Subject: Miniature linear rail with two blocks, 50,000 sets a year

Hello,

We build small 3D printers and laser engravers, and want our own miniature linear rail with two blocks. Both blocks carry one table, driven by our belt. We need 50,000 sets a year, at no more than 15 euros each.

It must fit our machines. The rail is 12 mm wide, 8 high and 400 long, on M3 screws every 25 mm, the first 12.5 from the end. A locating shoulder up to 2.5 mm high stands beside it. The table sits 13 mm above the base, within 0.05, on four M3 screws per block, 20 mm across by 15 along. Each block is 27 mm wide, centred on the rail, with one marked reference side. A block may be 40 mm long and weigh 45 g. With the blocks together we need 300 mm of travel.

Each block carries 500 N for 5,000 km at up to 1.5 m/s, and must take 3.5 kN downward at standstill without damage. Our motors are small: an unloaded block should push with under 3 N, and a loaded one with under 10 N. Vertical play must stay under 0.02 mm.

The machines stand indoors, in fine dust, at up to 60 °C. Users must be able to regrease a block without taking it apart. Sets travel by parcel, so the blocks must not run off the rail on the way, and a block taken off for fitting must not shed pieces.

The maker is a bearing works that grinds steel and moulds plastics. Its saw cuts drawn profile only into long bars, not short slices. Assembly is by hand, by people who can gauge and sort but not fit or adjust by feel.

Regards,
Purchasing, machine division

The designer's answer:

**What the numbers ask for**

The hard cases are 3.5 kN standing on one block, 500 N for 5,000 km, and a push of under 10 N while loaded. Everything must fit between a 12 x 8 mm rail and a table 13 mm above the base. The two blocks stand apart under one table, so pitch and yaw moments reach them mostly as pairs of forces.

**Rolling, and rolling without end**

A plain slider is cheapest, but at a friction coefficient of 0.1 a 500 N load drags 50 N. Balls at about 0.005 drag 2.5 N plus the seals. A simple ball cage moves half as far as its block, so over 300 mm it would lag by 150 mm and leave a 40 mm block. The balls must therefore recirculate, and only the rail then limits the travel.

**Two rows of large balls**

One row a side can carry load downward, upward and sideways if each raceway is a Gothic arch touching the ball at 45 degrees. The alternative is two rows a side in plain grooves. The flank is only 8 mm high, so those balls would shrink to about 1.6 mm. Static capacity follows number times diameter squared: 13 x 1.588² = 33 for the row that carries a downward load, against 9 x 2.381² = 51 for one row of 2.381 mm balls. One row wins, with half the circuits to build.

A 3.175 mm ball would need a return bore of about 3.4 mm. That leaves 0.35 mm under the table's screw holes; the 2.6 mm bore leaves 0.75.

Each arch has two arcs of 1.27 mm radius with centres offset 0.055 both ways. At 45 degrees the gap to the ball is 1.27 - 0.0778 - 1.1905 = 0.0017 mm. Two such gaps give about 0.010 mm of total vertical play. Balls sorted in micrometre steps correct each block for grinding scatter, so nobody adjusts anything by feel.

**A short steel body**

Nine balls in line need 21.4 mm, so the body is 21.7 long. A 26.5 mm body with eleven balls in line would just fit the 40 mm, but nine carry a steady load by my estimated ratings, and the shorter body takes 18% less steel.

At 3.5 kN a ball carries 3500 / 18 / 0.707 = 275 N if all share equally. The raceways open by 0.02 mm over the last 2.4 mm at each end, so that a ball takes up load gradually. If only the inner seven a side carry, the figure is 354 N.

The 45 degree contact also spreads the legs with 1750 N a side. On the 4.4 mm web, with a 4.8 mm lever, bending gives 8400 / 70 = 120 MPa and tension adds 18. Together that is 138 MPa, against a yield of roughly 300 for this steel even when soft; the rise at the channel's 1 mm corners is still to be worked out.

**Turning the balls at 1.5 m/s**

Each end cap turns the balls through 180 degrees, from the row 6.2 mm off the rail's middle to a return bore 11.0 mm off. A closed curved channel cannot be pulled from a mould, so the cap forms the outside of the turn and a separate half-spool forms the inside. Both are acetal, which slides well and stands 60 °C.

A scoop on the cap reaches into the rail's raceway to lift the balls out. Its nose lies behind the balls' path, so no ball strikes its end. Joints between steel and plastic are chamfered 0.15 mm. The loop is 58.5 mm long and holds 24 balls; 25 would need 59.5.

**Keeping the balls in off the rail**

The ball centres lie 0.1 mm inside the body's channel wall, so the steel holds less than half of each ball. Something must cross the open side in the 1 mm between the balls and the bottom of a relief groove in the rail. A moulded strip fits, but acetal is about seventy times less stiff than steel. A 0.5 mm stainless wire leaves gaps of 1.96 mm to the raceway's edges, and a 2.381 mm ball cannot pass. Its hooked ends sit in the caps under the seal plates, which lie 0.05 mm over them.

**Dust out, grease in**

Each end has a nitrile lip that follows the rail's top, flanks and raceways, 0.08 mm tight. It leans outward and thins to 0.25 mm, to wipe without much drag. The rubber is bonded to a 0.3 mm steel plate, so the screw heads press on steel. A 2 mm hole in each cap feeds grease through a duct to both turns.

**Surviving the parcel**

Two soft plugs pressed into the rail's own counterbores trap the blocks between them. Clips on the blocks could mark ground faces. The plugs are blue, to be noticed and pulled out before mounting.

**Making it for 15 euros**

The price decides where precision goes. Rail and body start as cold-drawn profiles: at 20 km of rail and over 2 km of body a year the dies pay, and milling each body's channel from solid would waste a quarter of its section. The rail is 100Cr6, sawn to length, drilled soft, induction hardened and ground. The body is 16MnCr5, case hardened at the raceways so that its threads stay soft. The saw cannot cut slices this short, so a lathe parts the bodies off. A 12.8 mm strip sunk 0.3 mm into the top leaves only two lands to grind there.

Caps, guides and plugs are injection moulded, plates stamped, wires formed, and seals compression moulded on their plates. The 96 balls and eight M1.6 x 8 screws are bought.

**Order of assembly**

Gauge the steel parts and choose the ball size. Press two guides into each cap, and the caps onto the body on crush pins. Snap in the wires, lay on the seals and tighten four screws. Press the balls in singly under the middle of each wire, which springs aside. Grease the block, slide it onto the rail's chamfered end, and press in the plugs.

**Check against the brief**

- Rail and screw patterns: met, at 12 x 8 x 400 mm, M3 every 25 from 12.5, and 20 x 15 on the block. The 13 mm height is right in nominal size; its 0.05 mm tolerance is to be gauged.
- Block width and marked side: met, at 27 mm, with a line along one flank.
- Shoulder: met. The body clears the base by 3 mm, against 2.5.
- Block length: met, 34.9 mm of 40 over the screw heads.
- Block mass: met, about 35 g of 45.
- Travel: met, 330 mm with the blocks together, for 300 needed.
- Standing load: to be tested. The block is rated at 3.92 kN, where I estimate about 4100 MPa at the balls.
- Life: to be tested. With an estimated rating of 2840 N, (2840 / 500)³ x 50 km = 9,160 km at a steady load. The 5,000 km allow 612 N, but a handbook load factor of 1.5 at this speed turns the 500 N into 750. The real load must be worked out before release; above 612 N the block needs the eleven-ball body, which I estimate allows about 700 N, and beyond that a lower load or a shorter life must be agreed with the buyer.
- Speed, temperature, dust and both push forces: to be tested. I expect up to 2 N unloaded and about 4.5 N loaded.
- Play: 0.010 mm in nominal size, to be gauged on each block.
- Regreasing: met by layout, through the open 2 mm hole in each end.
- Keeping the balls in off the rail: to be tested with knocks. The gaps are too narrow for a ball, but the wire that makes them is springy.
- Parcel: to be tested by drops.
- Saw and hand assembly: met. The bodies are parted off, and sorted balls replace adjustment.
- Volume: the processes suit 50,000 sets. Price: not costed; drawn profiles, moulded ends and little ground area serve it, but pressing in 96 balls by hand must be priced too.

The weak spots come from my trade-offs. Only 1.0 mm of steel separates each counterbore from the relief groove; whether it stands 3.5 kN and the hardening must be settled before release. Table screws have 3.5 mm of full thread. With the plugs out, blocks can run off the rail, so the machine needs its own stops, which the buyer has still to confirm. A pitted block is replaced whole.

design.py (build123d, millimetres) builds the pieces and their assembly, and ends with product, the parts list, where each made piece names the folder of its shop programs. Its other words: bodies: what moves as one, the first standing still; joins: how the copies of a body hold; joints: a tree, each at 0 in the pose drawn; after: joints that move first; loose: taken away before the rest moves; flexible: thin and springy; order: each copy with the way it comes from, and how far; show: about six seconds of the product at work; stands: false if it is held, hung or bolted down; mounted: what a wall, door or bench holds; comes_out: pulls right out; part_of: the larger machine; carries: the load of its use; yearly: how many are made in a year; spec: the ratings, loads, sizes and flows of such a product.

FILE: design.py
"""Miniature linear guide, size 12: one rail and two short recirculating ball blocks.

X runs along the rail. Heights of rail, body, caps and seals are counted from the rail's foot.
"""
from math import radians, sqrt, tan

from build123d import *


# Rail, to the standard "mini rail 12"
RAIL_L, RAIL_W, RAIL_H = 400, 12, 8
RAIL_CHAMFER, RAIL_END_CHAMFER = 0.4, 0.6
HOLES, HOLE_PITCH = 16, 25
HOLE_D, CBORE_D, CBORE_DEPTH = 3.5, 6, 4.5  # for M3 socket screws
CBORE_CHAMFER = 0.15
RELIEF_W, RELIEF_Y = 0.9, 4  # wire groove in the bottom of the raceway
LEAD_IN, LEAD_IN_L = 0.3, 1  # the raceways open out at the ends and lead balls and lips on

# Ball circuit
BALL_D = 2.381  # 3/32 inch; graded in micrometre steps to set each block's fit
BALL_Y, BALL_Z = 6.2, 5.7  # centres of the loaded row
RACE_R, RACE_OFFSET = 1.27, 0.055  # Gothic arch with 45 degree contact
TURN_R = 2.4
RETURN_D = 2.6  # return bore and turn channel
ROW_BALLS, BALL_PITCH = 9, 2.41
TURN_BALLS = 3
TURN_Y = BALL_Y + TURN_R
RETURN_Y = TURN_Y + TURN_R

# Block body, to the standard "mini block 12"
BODY_L, BODY_W = 21.7, 27
BODY_TOP, BODY_FOOT = 13, 3
BODY_CHAMFER = 0.5
CHANNEL_W, CHANNEL_TOP, CHANNEL_R = 12.6, 8.3, 1  # over the rail
CROWN, CROWN_L = 0.02, 2.4  # ground run-in at the raceways' ends, where a ball takes up its load
STRIP_W, STRIP_DEPTH, STRIP_R = 12.8, 0.3, 0.5  # relief between the two lands
WITNESS_Z, WITNESS_W, WITNESS_DEPTH = 8.5, 0.4, 0.15  # line that marks the datum side
MOUNT_X, MOUNT_Y = 15, 20
MOUNT_D, MOUNT_PITCH = 3, 0.5  # M3
MOUNT_DEPTH = 3.5  # full thread
TAP_LEAD, TAP_ROOM = 2, 1.5  # pitches: the tap's chamfer beyond the full thread, the hole beyond the tap
MOUNT_TAPPED = MOUNT_DEPTH + TAP_LEAD * MOUNT_PITCH
MOUNT_DRILLED = MOUNT_TAPPED + TAP_ROOM * MOUNT_PITCH
MOUTH = 0.15  # chamfer at holes, and on both sides of each joint in the balls' way
DRILL_POINT, FLAT_POINT = 140, 180  # mounting holes end flat, which leaves a wall to the return bores

# Cap screws and locating pins
SCREW_Y, SCREW_Z = 7, 10.3
SCREW_D, SCREW_PITCH, SCREW_HEAD_H = 1.6, 0.35, 1.3  # ISO 7045 M1.6
SCREW_L, SCREW_DEPTH = 8, 3.3  # length of the screw and of the full thread in the body
SCREW_TAPPED = SCREW_DEPTH + TAP_LEAD * SCREW_PITCH
SCREW_DRILLED = SCREW_TAPPED + TAP_ROOM * SCREW_PITCH
SCREW_CLEAR_D = 1.8
PIN_Y, PIN_Z, PIN_L, PIN_LEAD = 12, 10, 1.2, 0.25
PIN_D = 1.35  # over the corners of a hexagon, which crush in the hole and leave no play
PIN_HOLE_D, PIN_HOLE_DEPTH = 1.25, 1.5

# End cap and turn guide
CAP_T, CAP_W = 5, 26.6
CAP_TOP, CAP_FOOT = 12.6, 3.1
CAP_CHAMFER = 1.2
CAP_GAP, CAP_ROOT_R = 0.25, 0.8  # room round the rail
SCOOP_R, SCOOP_X = 1, 2  # the scoop fills the rail's raceway, and starts with a blunt face
NOSE_X = 0.6  # its nose runs on in the wire groove and ends behind the balls' path
DRAFT = 0.5
OIL_D, OIL_Z = 2, 10.5
DUCT_W, DUCT_DEPTH = 0.6, 0.8  # grease duct to both turns
DUCT = [(0, OIL_Z), (7.7, 8.4), (RETURN_Y, 8.4), (RETURN_Y, BALL_Z)]  # it passes between screw and rail
CORINGS = [(3.5, 10.4, 3.4, 2.6), (10.5, 10, 3.6, 3.4)]  # y, z, width, height
CORING_DEPTH, CORING_R, CORING_ROOT_R = 3.4, 0.5, 0.3
GUIDE_R, GUIDE_H, GUIDE_GRIP = 1.55, 3.3, 0.06  # its seat is tight by the grip, in height and across
SCAR_W, SCAR_DEPTH, SCAR_H = 1.1, 0.7, 0.2  # room in the seat for the guide's gate scar

# Retaining wire
WIRE_D, WIRE_Y = 0.5, 4.45  # the straight run lies on the backs of the scoops' noses
WIRE_X, WIRE_R = 4.7, 2.5  # its legs lie in the caps, close under the seal plates
HOOK_Y, HOOK_R, HOOK_ROOM = 11.5, 1, 0.2  # their tips turn back into pockets
WIRE_PRELOAD = 1  # degrees that each leg is bent further than it sits
WIRE_SLOT_W = 0.6

# End seal and its plate
SEAL_T, SEAL_EDGE_R = 1.2, 0.8
LIP_T, LIP_BITE = 0.25, 0.08  # at the tip; the lip is drawn free, and the rail bends it back
LIP_RAKE, LIP_TAPER = 20, 15  # it leans out of the block at this angle to the rail, and thins to its tip
RECESS_GAP, RECESS_DEPTH, RECESS_R = 0.7, 0.5, 1.2  # room round the lip, into which it bends
TAB_T, TAB_GAP = 0.4, 0.1  # a tab screens each wire groove without touching it
SEAT_D = 3.4  # room for a screw head
NOTCH_W, NOTCH_Z = 3, 10.8  # over the oil hole
DIMPLE_Y, DIMPLE_Z, DIMPLE_D = 11, 10.5, 1.3  # left by the pins that hold the plate in the mould
PLATE_T, PLATE_INSET, PLATE_GAP, PLATE_R = 0.3, 0.5, 0.6, 0.3

# Stop plug
PLUG_D, PLUG_H, PLUG_EDGE_R = 8, 2.5, 0.7
STEM_D, STEM_L, STEM_BORE, STEM_LEAD = 6.2, 4, 3.4, 0.5  # squeezed in the counterbore
RING_D, RING_R, RING_DEPTHS = 6.5, 0.5, (1.3, 2.7)  # two beads that grip the oiled hole
PLUG_HOLES = (5, 11)  # counted from 0 at the left end

HOLE_X = [(i - (HOLES - 1) / 2) * HOLE_PITCH for i in range(HOLES)]
PLUG_X = [HOLE_X[i] for i in PLUG_HOLES]
BLOCK_L = BODY_L + 2 * (CAP_T + SEAL_T)
BLOCK_X = [PLUG_X[0] + (PLUG_D + BLOCK_L) / 2, PLUG_X[1] - (PLUG_D + BLOCK_L) / 2]
SIDES = (1, -1)
ABOVE = (Align.CENTER, Align.MIN)


def pair(y, z):
    """Two places in an end view, left and right of the rail."""
    return [(side * y, z) for side in SIDES]


def raceways(facing, length, ease, ease_l, stock=0):
    """Both Gothic arches along X, less any grinding stock, opening by ease over ease_l at each end.

    facing is 1 for the rail's and -1 for the body's.
    """
    r, end = RACE_R - stock, length / 2
    with BuildPart() as arches:
        with BuildSketch():
            Polygon((-end, 0), (end, 0), (end, r + ease), (end - ease_l, r), (ease_l - end, r), (-end, r + ease),
                    align=None)
        flank = revolve(axis=Axis.X, mode=Mode.PRIVATE)
        with Locations((0, BALL_Y + facing * RACE_OFFSET, BALL_Z + RACE_OFFSET)):
            add(flank)
        with Locations((0, BALL_Y + facing * RACE_OFFSET, BALL_Z - RACE_OFFSET)):
            add(flank, mode=Mode.INTERSECT)
        mirror(about=Plane.XZ)
    return arches.part


def rail_section(stock=0):
    """The rail's section without its raceways; stock is what the drawn bar carries for grinding."""
    with BuildSketch() as section:
        with Locations((0, RAIL_H / 2)):
            Rectangle(RAIL_W + 2 * stock, RAIL_H + 2 * stock)
        chamfer(section.vertices(), RAIL_CHAMFER + 2 * stock)
        with Locations(pair(RAIL_W / 2, BALL_Z)):
            RectangleRounded(RAIL_W - 2 * RELIEF_Y, RELIEF_W, RELIEF_W / 3, mode=Mode.SUBTRACT)
    return section.sketch


def body_section(stock=0):
    """The body's section without its raceways, with any grinding stock on lands and sides."""
    with BuildSketch() as section:
        with Locations((0, BODY_FOOT)):
            Rectangle(BODY_W + 2 * stock, BODY_TOP + stock - BODY_FOOT, align=ABOVE)
        chamfer(section.vertices().group_by(Axis.Y)[0], BODY_CHAMFER + stock)
        chamfer(section.vertices().group_by(Axis.Y)[-1], BODY_CHAMFER + 2 * stock)
        RectangleRounded(CHANNEL_W, CHANNEL_TOP, CHANNEL_R, align=ABOVE, mode=Mode.SUBTRACT)
        with Locations((0, BODY_TOP - STRIP_DEPTH)):
            RectangleRounded(STRIP_W, 4 * STRIP_R, STRIP_R, align=ABOVE, mode=Mode.SUBTRACT)
        with Locations((WITNESS_DEPTH - BODY_W / 2, WITNESS_Z)):
            Rectangle(WITNESS_DEPTH + stock, WITNESS_W, align=(Align.MAX, Align.CENTER), mode=Mode.SUBTRACT)
    return section.sketch


def end_outline():
    """The outside of cap and seal, seen along the rail."""
    with BuildSketch() as outline:
        with Locations((0, CAP_FOOT)):
            Rectangle(CAP_W, CAP_TOP - CAP_FOOT, align=ABOVE)
        chamfer(outline.vertices(), CAP_CHAMFER)
    return outline.sketch


def blind_hole(d, depth, thread=None, thread_depth=0, point=DRILL_POINT):
    """A drilled hole with its point and a chamfered mouth, going down from z = 0; a thread is plain."""
    r, mouth_r = d / 2, (thread or d) / 2
    points = [(0, 0), (0, -depth - r / tan(radians(point / 2))), (r, -depth)]
    if thread:
        points += [(r, -thread_depth), (mouth_r, -thread_depth)]
    with BuildPart() as hole:
        with BuildSketch(Plane.XZ):
            Polygon(*points, (mouth_r, -MOUTH), (mouth_r + MOUTH, 0), align=None)
        revolve(axis=Axis.Z)
    return hole.part


def ball_mouth():
    """The chamfer where the balls pass from one piece to the next, going down from z = 0."""
    r = RETURN_D / 2 + MOUTH
    with BuildPart() as mouth:
        Cone(0, r, r, align=(Align.CENTER, Align.CENTER, Align.MAX))
    return mouth.part


def make_rail():
    tracks = raceways(1, RAIL_L, LEAD_IN, LEAD_IN_L)
    with BuildPart() as rail:
        with BuildSketch(Plane.YZ):
            add(rail_section())
        extrude(amount=RAIL_L / 2, both=True)
        add(tracks, mode=Mode.SUBTRACT)
        with BuildSketch() as plan:  # chamfered ends lead the blocks on
            Rectangle(RAIL_L, RAIL_W)
            chamfer(plan.vertices(), RAIL_END_CHAMFER)
        extrude(amount=RAIL_H, mode=Mode.INTERSECT)
        with BuildSketch(Plane.XZ) as side:
            Rectangle(RAIL_L, RAIL_H, align=ABOVE)
            chamfer(side.vertices().group_by(Axis.Y)[-1], RAIL_CHAMFER)
        extrude(amount=RAIL_W, both=True, mode=Mode.INTERSECT)
        with Locations([(x, 0, RAIL_H) for x in HOLE_X]):
            CounterBoreHole(HOLE_D / 2, CBORE_D / 2, CBORE_DEPTH)
            CounterSinkHole(HOLE_D / 2, CBORE_D / 2 + CBORE_CHAMFER, counter_sink_angle=90)
    return rail.part


def make_block_body():
    mount_hole = blind_hole(MOUNT_D - MOUNT_PITCH, MOUNT_DRILLED, MOUNT_D, MOUNT_TAPPED, FLAT_POINT)
    screw_hole = blind_hole(SCREW_D - SCREW_PITCH, SCREW_DRILLED, SCREW_D, SCREW_TAPPED)
    pin_hole = blind_hole(PIN_HOLE_D, PIN_HOLE_DEPTH)
    tracks, mouth = raceways(-1, BODY_L, CROWN, CROWN_L), ball_mouth()
    with BuildPart() as body:
        with BuildSketch(Plane.YZ):
            add(body_section())
        extrude(amount=BODY_L / 2)
        with Locations(Plane.YZ.offset(BODY_L / 2)):
            with Locations(pair(RETURN_Y, BALL_Z)):
                Hole(RETURN_D / 2)
            with Locations(pair(RETURN_Y, BALL_Z) + pair(BALL_Y, BALL_Z)):
                add(mouth, mode=Mode.SUBTRACT)
            with Locations(pair(SCREW_Y, SCREW_Z)):
                add(screw_hole, mode=Mode.SUBTRACT)
            with Locations(pair(PIN_Y, PIN_Z)):
                add(pin_hole, mode=Mode.SUBTRACT)
        mirror(about=Plane.YZ)
        add(tracks, mode=Mode.SUBTRACT)
        with Locations((0, 0, BODY_TOP)), GridLocations(MOUNT_X, MOUNT_Y, 2, 2):
            add(mount_hole, mode=Mode.SUBTRACT)
    return body.part


def cap_channels():
    """What is sunk into the cap's inner face: ball turns, guide seats and grease duct."""
    mouth = ball_mouth()
    with BuildPart() as channels:
        with BuildSketch(Plane.YZ), Locations((TURN_Y, BALL_Z)):
            with Locations((TURN_R, 0)):
                Circle(RETURN_D / 2)
            Rectangle(TURN_R, RETURN_D, align=(Align.MIN, Align.CENTER))
            Rectangle(GUIDE_R - GUIDE_GRIP / 2, GUIDE_H - GUIDE_GRIP, align=(Align.MIN, Align.CENTER))
        revolve(axis=Axis((0, TURN_Y, 0), (0, 0, -1)), revolution_arc=180)
        with Locations((0, RETURN_Y, BALL_Z)):
            add(mouth, rotation=(0, -90, 0))
        with BuildSketch(Plane.YZ), Locations((TURN_Y, BALL_Z)):
            Rectangle(SCAR_W, GUIDE_H + 2 * SCAR_H)
        extrude(amount=SCAR_DEPTH)
        with BuildSketch(Plane.YZ):
            with BuildLine():
                Polyline(DUCT)
                offset(amount=DUCT_W / 2)
            make_face()
        extrude(amount=DUCT_DEPTH, dir=(1, 0, 0))
        mirror(about=Plane.XZ)
    return channels.part


def wire_seats():
    """What each wire is hooked round, seen from above; its inner corner is the scoop's nose."""
    with BuildSketch() as seats:
        with Locations((NOSE_X, WIRE_Y + WIRE_D / 2)):
            Rectangle(WIRE_X - WIRE_D / 2 - NOSE_X, HOOK_Y - WIRE_Y - WIRE_D, align=Align.MIN)
        fillet(seats.vertices().group_by(Axis.Y)[0].sort_by(Axis.X)[-1], WIRE_R - WIRE_D / 2)
        fillet(seats.vertices().group_by(Axis.Y)[-1].sort_by(Axis.X)[-1], HOOK_R - WIRE_D / 2)
        mirror(about=Plane.XZ)
    return seats.sketch


def make_end_cap():
    """The inner face lies at x = 0."""
    channels = cap_channels()
    with BuildPart() as cap:
        with BuildSketch(Plane.YZ):
            add(end_outline())
            RectangleRounded(RAIL_W + 2 * CAP_GAP, RAIL_H + CAP_GAP, CAP_ROOT_R, align=ABOVE, mode=Mode.SUBTRACT)
        extrude(amount=CAP_T)
        draft(cap.faces().sort_by(Axis.X)[1:-1], Plane.YZ, DRAFT)
        with BuildSketch(Plane.YZ.offset(SCOOP_X)), Locations(pair(BALL_Y, BALL_Z)):
            Circle(SCOOP_R)
        extrude(amount=CAP_T - SCOOP_X, taper=DRAFT)
        with BuildSketch(Plane.XY.offset(BALL_Z)):  # slots for the wires' legs and hooks
            Rectangle(CAP_T, 2 * TURN_Y, align=(Align.MIN, Align.CENTER))
            with Locations((WIRE_X - HOOK_R - HOOK_ROOM, 0)):
                Rectangle(CAP_T, 2 * (HOOK_Y + HOOK_ROOM) + WIRE_D, align=(Align.MIN, Align.CENTER))
        extrude(amount=WIRE_SLOT_W / 2, both=True, mode=Mode.SUBTRACT)
        with BuildSketch(Plane.XY.offset(BALL_Z)):
            add(wire_seats())
        extrude(amount=WIRE_SLOT_W / 2, both=True)
        add(channels, mode=Mode.SUBTRACT)
        with BuildSketch(Plane.YZ.offset(CAP_T)):
            for y, z, width, height in CORINGS:
                with Locations(pair(y, z)):
                    RectangleRounded(width, height, CORING_R)
        extrude(amount=-CORING_DEPTH, taper=2 * DRAFT, mode=Mode.SUBTRACT)
        fillet(cap.edges(Select.LAST).group_by(Axis.X)[0], CORING_ROOT_R)
        with BuildSketch(Plane.YZ):
            with Locations(pair(SCREW_Y, SCREW_Z)):
                Circle(SCREW_CLEAR_D / 2)
            with Locations((0, OIL_Z)):
                Circle(OIL_D / 2)
        extrude(amount=CAP_T, mode=Mode.SUBTRACT)
        with BuildSketch(Plane.YZ), Locations(pair(PIN_Y, PIN_Z)):
            RegularPolygon(PIN_D / 2, 6, rotation=90)
        extrude(amount=-PIN_L)
        chamfer(cap.edges().group_by(Axis.X)[0], PIN_LEAD)
    return cap.part


def make_turn_guide():
    """Half a spool, the inside of a turn; its flat back lies at x = 0."""
    mouth = ball_mouth()
    with BuildPart() as guide:
        with BuildSketch(Plane.YZ):
            Rectangle(GUIDE_R, GUIDE_H, align=(Align.MIN, Align.CENTER))
            with Locations((TURN_R, 0)):
                Circle(RETURN_D / 2, mode=Mode.SUBTRACT)
        revolve(axis=-Axis.Z, revolution_arc=180)
        with Locations([(0, side * TURN_R, 0) for side in SIDES]):
            add(mouth, rotation=(0, -90, 0), mode=Mode.SUBTRACT)
    return guide.part


def make_retaining_wire():
    """The straight run lies on the X axis, and the hooked legs point to +Y."""
    half = BODY_L / 2 + WIRE_X - WIRE_R
    with BuildPart() as wire:
        with BuildLine() as path:
            Line((-half, 0), (half, 0))
            for side in SIDES:
                bend = JernArc((side * half, 0), (side, 0), WIRE_R, side * 90)
                leg = Line(bend @ 1, (side * (half + WIRE_R), HOOK_Y - HOOK_R - WIRE_Y))
                JernArc(leg @ 1, (0, 1), HOOK_R, side * 90)
        with BuildSketch(Plane(path.wire() @ 0, z_dir=path.wire() % 0)):
            Circle(WIRE_D / 2)
        sweep(path=path.wire())
    return wire.part


def plate_outline():
    """The seal plate before its corners are rounded; the rubber covers its rim."""
    with BuildSketch() as outline:
        offset(end_outline(), -PLATE_INSET)
        Rectangle(RAIL_W + 2 * PLATE_GAP, RAIL_H + PLATE_GAP, align=ABOVE, mode=Mode.SUBTRACT)
    return outline.sketch


def make_seal_plate():
    """The steel backing of the end seal."""
    with BuildPart() as plate:
        with BuildSketch(Plane.YZ) as blank:
            add(plate_outline())
            fillet(blank.vertices(), PLATE_R)
            with Locations(pair(SCREW_Y, SCREW_Z)):
                Circle(SCREW_CLEAR_D / 2, mode=Mode.SUBTRACT)
            with Locations((0, OIL_Z)):
                Circle(OIL_D / 2, mode=Mode.SUBTRACT)
        extrude(amount=PLATE_T)
    return plate.part


def lip_funnel(gap, rake, depth):
    """The rail's outline, gap larger at the seal's outer face, widening toward the cap."""
    root_gap = gap + depth * tan(radians(rake))
    root = Plane.YZ.offset(SEAL_T - depth)
    with BuildPart() as funnel:
        with BuildSketch(root) as outline:
            Rectangle(RAIL_W + 2 * root_gap, RAIL_H + root_gap, align=ABOVE)
            chamfer(outline.vertices().group_by(Axis.Y)[-1], RAIL_CHAMFER + (2 - sqrt(2)) * root_gap)
        extrude(amount=depth, taper=rake)
        with Locations(root), Locations(pair(BALL_Y, BALL_Z)):
            Cone(BALL_D / 2 - root_gap, BALL_D / 2 - gap, depth, align=(Align.CENTER, *ABOVE), mode=Mode.SUBTRACT)
    return funnel.part


def lip_relief():
    """The room inside the seal's lip, less the tabs."""
    funnel = lip_funnel(-LIP_BITE, LIP_RAKE, SEAL_T)
    tab_w = RELIEF_W - 2 * TAB_GAP
    with BuildPart() as relief:
        add(funnel)
        with BuildSketch(Plane.YZ.offset(SEAL_T)), Locations(pair(BALL_Y, BALL_Z)):
            RectangleRounded(2 * (BALL_Y - RELIEF_Y - TAB_GAP), tab_w, tab_w / 3)
        extrude(amount=-TAB_T, mode=Mode.SUBTRACT)
    return relief.part


def make_end_seal():
    """Rubber on its plate; the face that lies on the cap is at x = 0."""
    plate, relief = make_seal_plate(), lip_relief()
    lip = lip_funnel(LIP_T - LIP_BITE, LIP_RAKE + LIP_TAPER, RECESS_DEPTH)
    with BuildPart() as seal:
        with BuildSketch(Plane.YZ):
            add(end_outline())
        extrude(amount=SEAL_T)
        fillet(seal.edges().group_by(Axis.X)[-1], SEAL_EDGE_R)
        with BuildSketch(Plane.YZ.offset(SEAL_T)):
            RectangleRounded(RAIL_W + 2 * RECESS_GAP, RAIL_H + RECESS_GAP, RECESS_R, align=ABOVE)
        recess = extrude(amount=-RECESS_DEPTH, mode=Mode.PRIVATE)
        add(recess - lip, mode=Mode.SUBTRACT)
        with BuildSketch(Plane.YZ):
            with Locations(pair(SCREW_Y, SCREW_Z)):
                Circle(SEAT_D / 2)
            with Locations(pair(DIMPLE_Y, DIMPLE_Z)):
                Circle(DIMPLE_D / 2)
            with Locations((0, CAP_TOP)):
                SlotCenterPoint((0, 0), (0, NOTCH_Z - CAP_TOP), NOTCH_W)
        extrude(amount=SEAL_T, mode=Mode.SUBTRACT)
        add([plate, relief], mode=Mode.SUBTRACT)
    return seal.part


def make_stop_plug():
    """The head's underside lies at z = 0."""
    with BuildPart() as plug:
        with BuildSketch():
            Circle(PLUG_D / 2)
        extrude(amount=PLUG_H)
        fillet(plug.edges().sort_by(Axis.Z)[-1], PLUG_EDGE_R)
        with BuildSketch():
            Circle(STEM_D / 2)
        extrude(amount=-STEM_L)
        chamfer(plug.edges().sort_by(Axis.Z)[0], STEM_LEAD)
        with Locations([(0, 0, -depth) for depth in RING_DEPTHS]):
            Torus(RING_D / 2 - RING_R, RING_R)
        with BuildSketch(Plane.XY.offset(-STEM_L)):
            Circle(STEM_BORE / 2)
        extrude(amount=STEM_L + PLUG_H / 3, taper=2 * DRAFT, mode=Mode.SUBTRACT)
    return plug.part


def make_cap_screw():
    """Bought: pan head screw ISO 7045."""
    with BuildPart() as screw:
        with BuildSketch():
            Circle(SCREW_D)
        extrude(amount=SCREW_HEAD_H)
        fillet(screw.edges().sort_by(Axis.Z)[-1], SCREW_HEAD_H / 2)
        with BuildSketch(Plane.XY.offset(SCREW_HEAD_H)):
            Rectangle(SCREW_D, SCREW_D / 4)
            Rectangle(SCREW_D / 4, SCREW_D)
        extrude(amount=-SCREW_HEAD_H / 2, mode=Mode.SUBTRACT)
        with BuildSketch():
            Circle(SCREW_D / 2)
        extrude(amount=-SCREW_L)
    return screw.part


def make_ball():
    """Bought: bearing ball, grade 10."""
    with BuildPart() as ball:
        Sphere(BALL_D / 2)
    return ball.part


# Places: each block has two sides, two ends, and a turn on each side of each end
BLOCKS = [Pos(x, 0, 0) for x in BLOCK_X]
HALVES = [block * Rot(0, 0, angle) for block in BLOCKS for angle in (0, 180)]
ENDS = [half * Pos(BODY_L / 2, 0, 0) for half in HALVES]
TURNS = [end * Pos(0, y, z) for end in ENDS for y, z in pair(TURN_Y, BALL_Z)]
SCREWS = [end * Pos(CAP_T + PLATE_T, y, z) * Rot(0, 90, 0) for end in ENDS for y, z in pair(SCREW_Y, SCREW_Z)]

# One circuit about its middle: a row, a turn with a ball at every second point, and the same again
ROW = [Vector((i - (ROW_BALLS - 1) / 2) * BALL_PITCH, -TURN_R) for i in range(ROW_BALLS)]
BEND = [Vector(BODY_L / 2, 0) + Vector(0, -TURN_R).rotate(Axis.Z, i * 90 / TURN_BALLS) for i in range(2 * TURN_BALLS + 1)]
TRACK = [point * side for side in SIDES for point in ROW + BEND]
CIRCUIT = [point * side for side in SIDES for point in ROW + BEND[1::2]]
BALLS = [half * Pos(0, TURN_Y, BALL_Z) * Pos(point) for half in HALVES for point in CIRCUIT]

if __name__ == "__main__":
    rail, body, cap, guide = make_rail(), make_block_body(), make_end_cap(), make_turn_guide()
    wire, plate, seal, plug = make_retaining_wire(), make_seal_plate(), make_end_seal(), make_stop_plug()
    screw, ball = make_cap_screw(), make_ball()
    assembly = Compound(children=[
        Location((0, 0, 0)) * rail,  # Rail-1
        *[place * body for place in BLOCKS],  # Block body
        *[place * cap for place in ENDS],  # End cap
        *[place * guide for place in TURNS],  # Turn guide
        *[place * ball for place in BALLS],  # Ball
        *[place * Pos(0, WIRE_Y, BALL_Z) * wire for place in HALVES],  # Retaining wire
        *[place * Pos(CAP_T, 0, 0) * plate for place in ENDS],  # Seal plate
        *[place * Pos(CAP_T, 0, 0) * seal for place in ENDS],  # End seal
        *[place * screw for place in SCREWS],  # Cap screw
        *[Pos(x, 0, RAIL_H) * plug for x in PLUG_X],  # Stop plug
    ])


def copies(name, index, count=1):
    """The names in the index-th run of count copies."""
    return [f"{name}-{index * count + i + 1}" for i in range(count)]


def cap_group(end):
    """A cap with its two guides pressed in."""
    return {"group": f"cap {end + 1}", "steps": [
        {"put": copies("End cap", end)},
        {"put": copies("Turn guide", end, 2), "from": [-SIDES[end % 2], 0, 0], "travel": 8}]}


def seal_group(end):
    return {"group": f"seal {end + 1}", "steps": [
        {"put": copies("Seal plate", end)},
        {"put": copies("End seal", end), "from": [SIDES[end % 2], 0, 0], "travel": 5}]}


def ball_steps(half):
    """Each ball is pressed in under the middle of the wire, which springs aside, and pushes the others round."""
    feed, side = ROW_BALLS // 2, SIDES[half % 2]
    balls = zip(copies("Ball", half, len(CIRCUIT)), map(TRACK.index, CIRCUIT))
    steps = []
    for ball, at in sorted(balls, key=lambda ball: -abs(ball[1] - feed)):
        way = TRACK[at:feed + 1] or TRACK[feed:at + 1][::-1]
        moves = [list((b - a) * side) for a, b in zip(way, way[1:])]
        steps += [{"put": [ball], "path": moves + [[0, -side * 0.5, 0], [0, -side * 2, -2], [0, 0, -6]]}]
    return steps


def block_steps(block):
    """Caps, wires, seals and screws; the balls go last into the closed block."""
    ends = list(enumerate(SIDES, 2 * block))
    steps = [{"put": copies("Block body", block), "from": [0, 0, 1], "travel": 20}]
    for end, side in ends:
        steps += [cap_group(end), {"put": [f"@cap {end + 1}"], "from": [side, 0, 0], "travel": 10}]
    for end, side in ends:
        steps += [{"put": copies("Retaining wire", end), "path": [[0, -side * 8, 0], [0, 0, -10]]}]
    for end, side in ends:
        steps += [seal_group(end), {"put": [f"@seal {end + 1}"], "from": [side, 0, 0], "travel": 10},
                  {"put": copies("Cap screw", end, 2), "from": [side, 0, 0], "travel": 12}]
    return steps + [step for half, _ in ends for step in ball_steps(half)]


def block_copies(block):
    counts = {"Block body": 1, "End cap": 2, "Turn guide": 4, "Retaining wire": 2, "Seal plate": 2, "End seal": 2,
              "Cap screw": 4, "Ball": 2 * len(CIRCUIT)}
    return [copy for name, count in counts.items() for copy in copies(name, block, count)]


# Travel, with the plugs out: to each end of the rail, and until the blocks' screw heads meet
TO_LEFT = -(RAIL_L - BLOCK_L) / 2 - BLOCK_X[0]
TO_RIGHT = (RAIL_L - BLOCK_L) / 2 - BLOCK_X[1]
BETWEEN = BLOCK_X[1] - BLOCK_X[0] - BODY_L - 2 * (CAP_T + PLATE_T + SCREW_HEAD_H)
DYNAMIC_N, STATIC_N = 2840, 3920  # ratings of one block

product = {
    "name": "Miniature linear guide, size 12, 400 mm rail with two blocks",
    "yearly": 50000,
    "pieces": {
        "Rail": {"folder": "rail", "material": "bearing steel 100Cr6", "finish": "steel"},
        "Block body": {"folder": "block_body", "material": "case-hardening steel 16MnCr5", "finish": "steel"},
        "End cap": {"folder": "end_cap", "material": "acetal (POM)", "finish": "black plastic"},
        "Turn guide": {"folder": "turn_guide", "material": "acetal (POM)", "finish": "black plastic"},
        "Retaining wire": {"folder": "retaining_wire", "material": "stainless spring steel 301",
                           "finish": "stainless steel", "flexible": True},
        "Seal plate": {"folder": "seal_plate", "material": "steel DC01", "finish": "blackened steel"},
        "End seal": {"folder": "end_seal", "material": "rubber NBR", "finish": "black rubber"},
        "Stop plug": {"folder": "stop_plug", "material": "TPE", "finish": "#5cc0f8 plastic"},
        "Cap screw": {"bought": f"ISO7045 M{SCREW_D}x{SCREW_L}", "finish": "stainless steel"},
        "Ball": {"bought": f"BALL {BALL_D}"},
    },
    "bodies": {"rail": ["Rail-1"], "left block": block_copies(0), "right block": block_copies(1),
               "left plug": ["Stop plug-1"], "right plug": ["Stop plug-2"]},
    "joins": [*[[f"End seal-{n}", f"Seal plate-{n}", "overmould"] for n in range(1, len(ENDS) + 1)],
              *[[guide, f"End cap-{end + 1}", "press"] for end in range(len(ENDS)) for guide in copies("Turn guide", end, 2)],
              *[[cap, f"Block body-{block + 1}", "press"] for block in range(len(BLOCKS))
                for cap in copies("End cap", block, 2)],
              *[[wire, cap, "snap"] for block in range(len(BLOCKS))
                for wire in copies("Retaining wire", block, 2) for cap in copies("End cap", block, 2)]],
    "joints": [
        # Transit plugs: they stick in their counterbores by the beads' squeeze and are pulled out before use
        *[{"name": f"{name} plug", "type": "slide", "on": "rail", "moves": f"{name} plug", "at": [x, 0, RAIL_H],
           "axis": [0, 0, 1], "range": [0, 12], "loose": True} for name, x in zip(("left", "right"), PLUG_X)],
        {"name": "left block", "type": "slide", "on": "rail", "moves": "left block", "at": [BLOCK_X[0], 0, BALL_Z],
         "axis": [1, 0, 0], "range": [TO_LEFT, BETWEEN + TO_RIGHT], "after": {"right block": TO_RIGHT}, "comes_out": True},
        {"name": "right block", "type": "slide", "on": "rail", "moves": "right block", "at": [BLOCK_X[1], 0, BALL_Z],
         "axis": [1, 0, 0], "range": [TO_LEFT - BETWEEN, TO_RIGHT], "after": {"left block": TO_LEFT}, "comes_out": True},
    ],
    "order": [
        *block_steps(0), *block_steps(1),
        {"put": ["Rail-1"], "from": [1, 0, 0], "travel": RAIL_L / 2 + BLOCK_X[1] + BLOCK_L},
        {"put": ["Stop plug-1", "Stop plug-2"], "from": [0, 0, 1], "travel": 12},
    ],
    "show": [
        {"move": {"left plug": 12, "right plug": 12}, "seconds": 0.6},
        {"move": {"left block": TO_LEFT, "right block": TO_LEFT - BETWEEN + 5}, "seconds": 1.5},
        {"move": {"left block": BETWEEN + TO_RIGHT - 5, "right block": TO_RIGHT}, "seconds": 2},
        {"move": {"left block": 0, "right block": 0}, "seconds": 1.4},
        {"move": {"left plug": 0, "right plug": 0}, "seconds": 0.5},
    ],
    "stands": False,
    "mounted": ["Rail-1"],
    "part_of": "linear axis of a 3D printer or small machine",
    "carries": [{"on": [body], "newtons": DYNAMIC_N} for body in copies("Block body", 0, 2)],
    "spec": {
        "size": [RAIL_L, BODY_W, BODY_TOP], "grams": 328,
        "mates": [["Rail-1", "mini rail 12"], ["Block body-1", "mini block 12"], ["Block body-2", "mini block 12"]],
        # The guide has no drive or output of its own: 2 N is the most that an unloaded block takes to push
        "work": [{"drive": "left block", "by": "finger", "out": "left block", "travel": 330, "newtons": 2}],
        "loads": [{"on": "Block body-1", "newtons": STATIC_N, "way": [0, 0, -1], "at": [BLOCK_X[0], 0, BODY_TOP]}],
    },
}
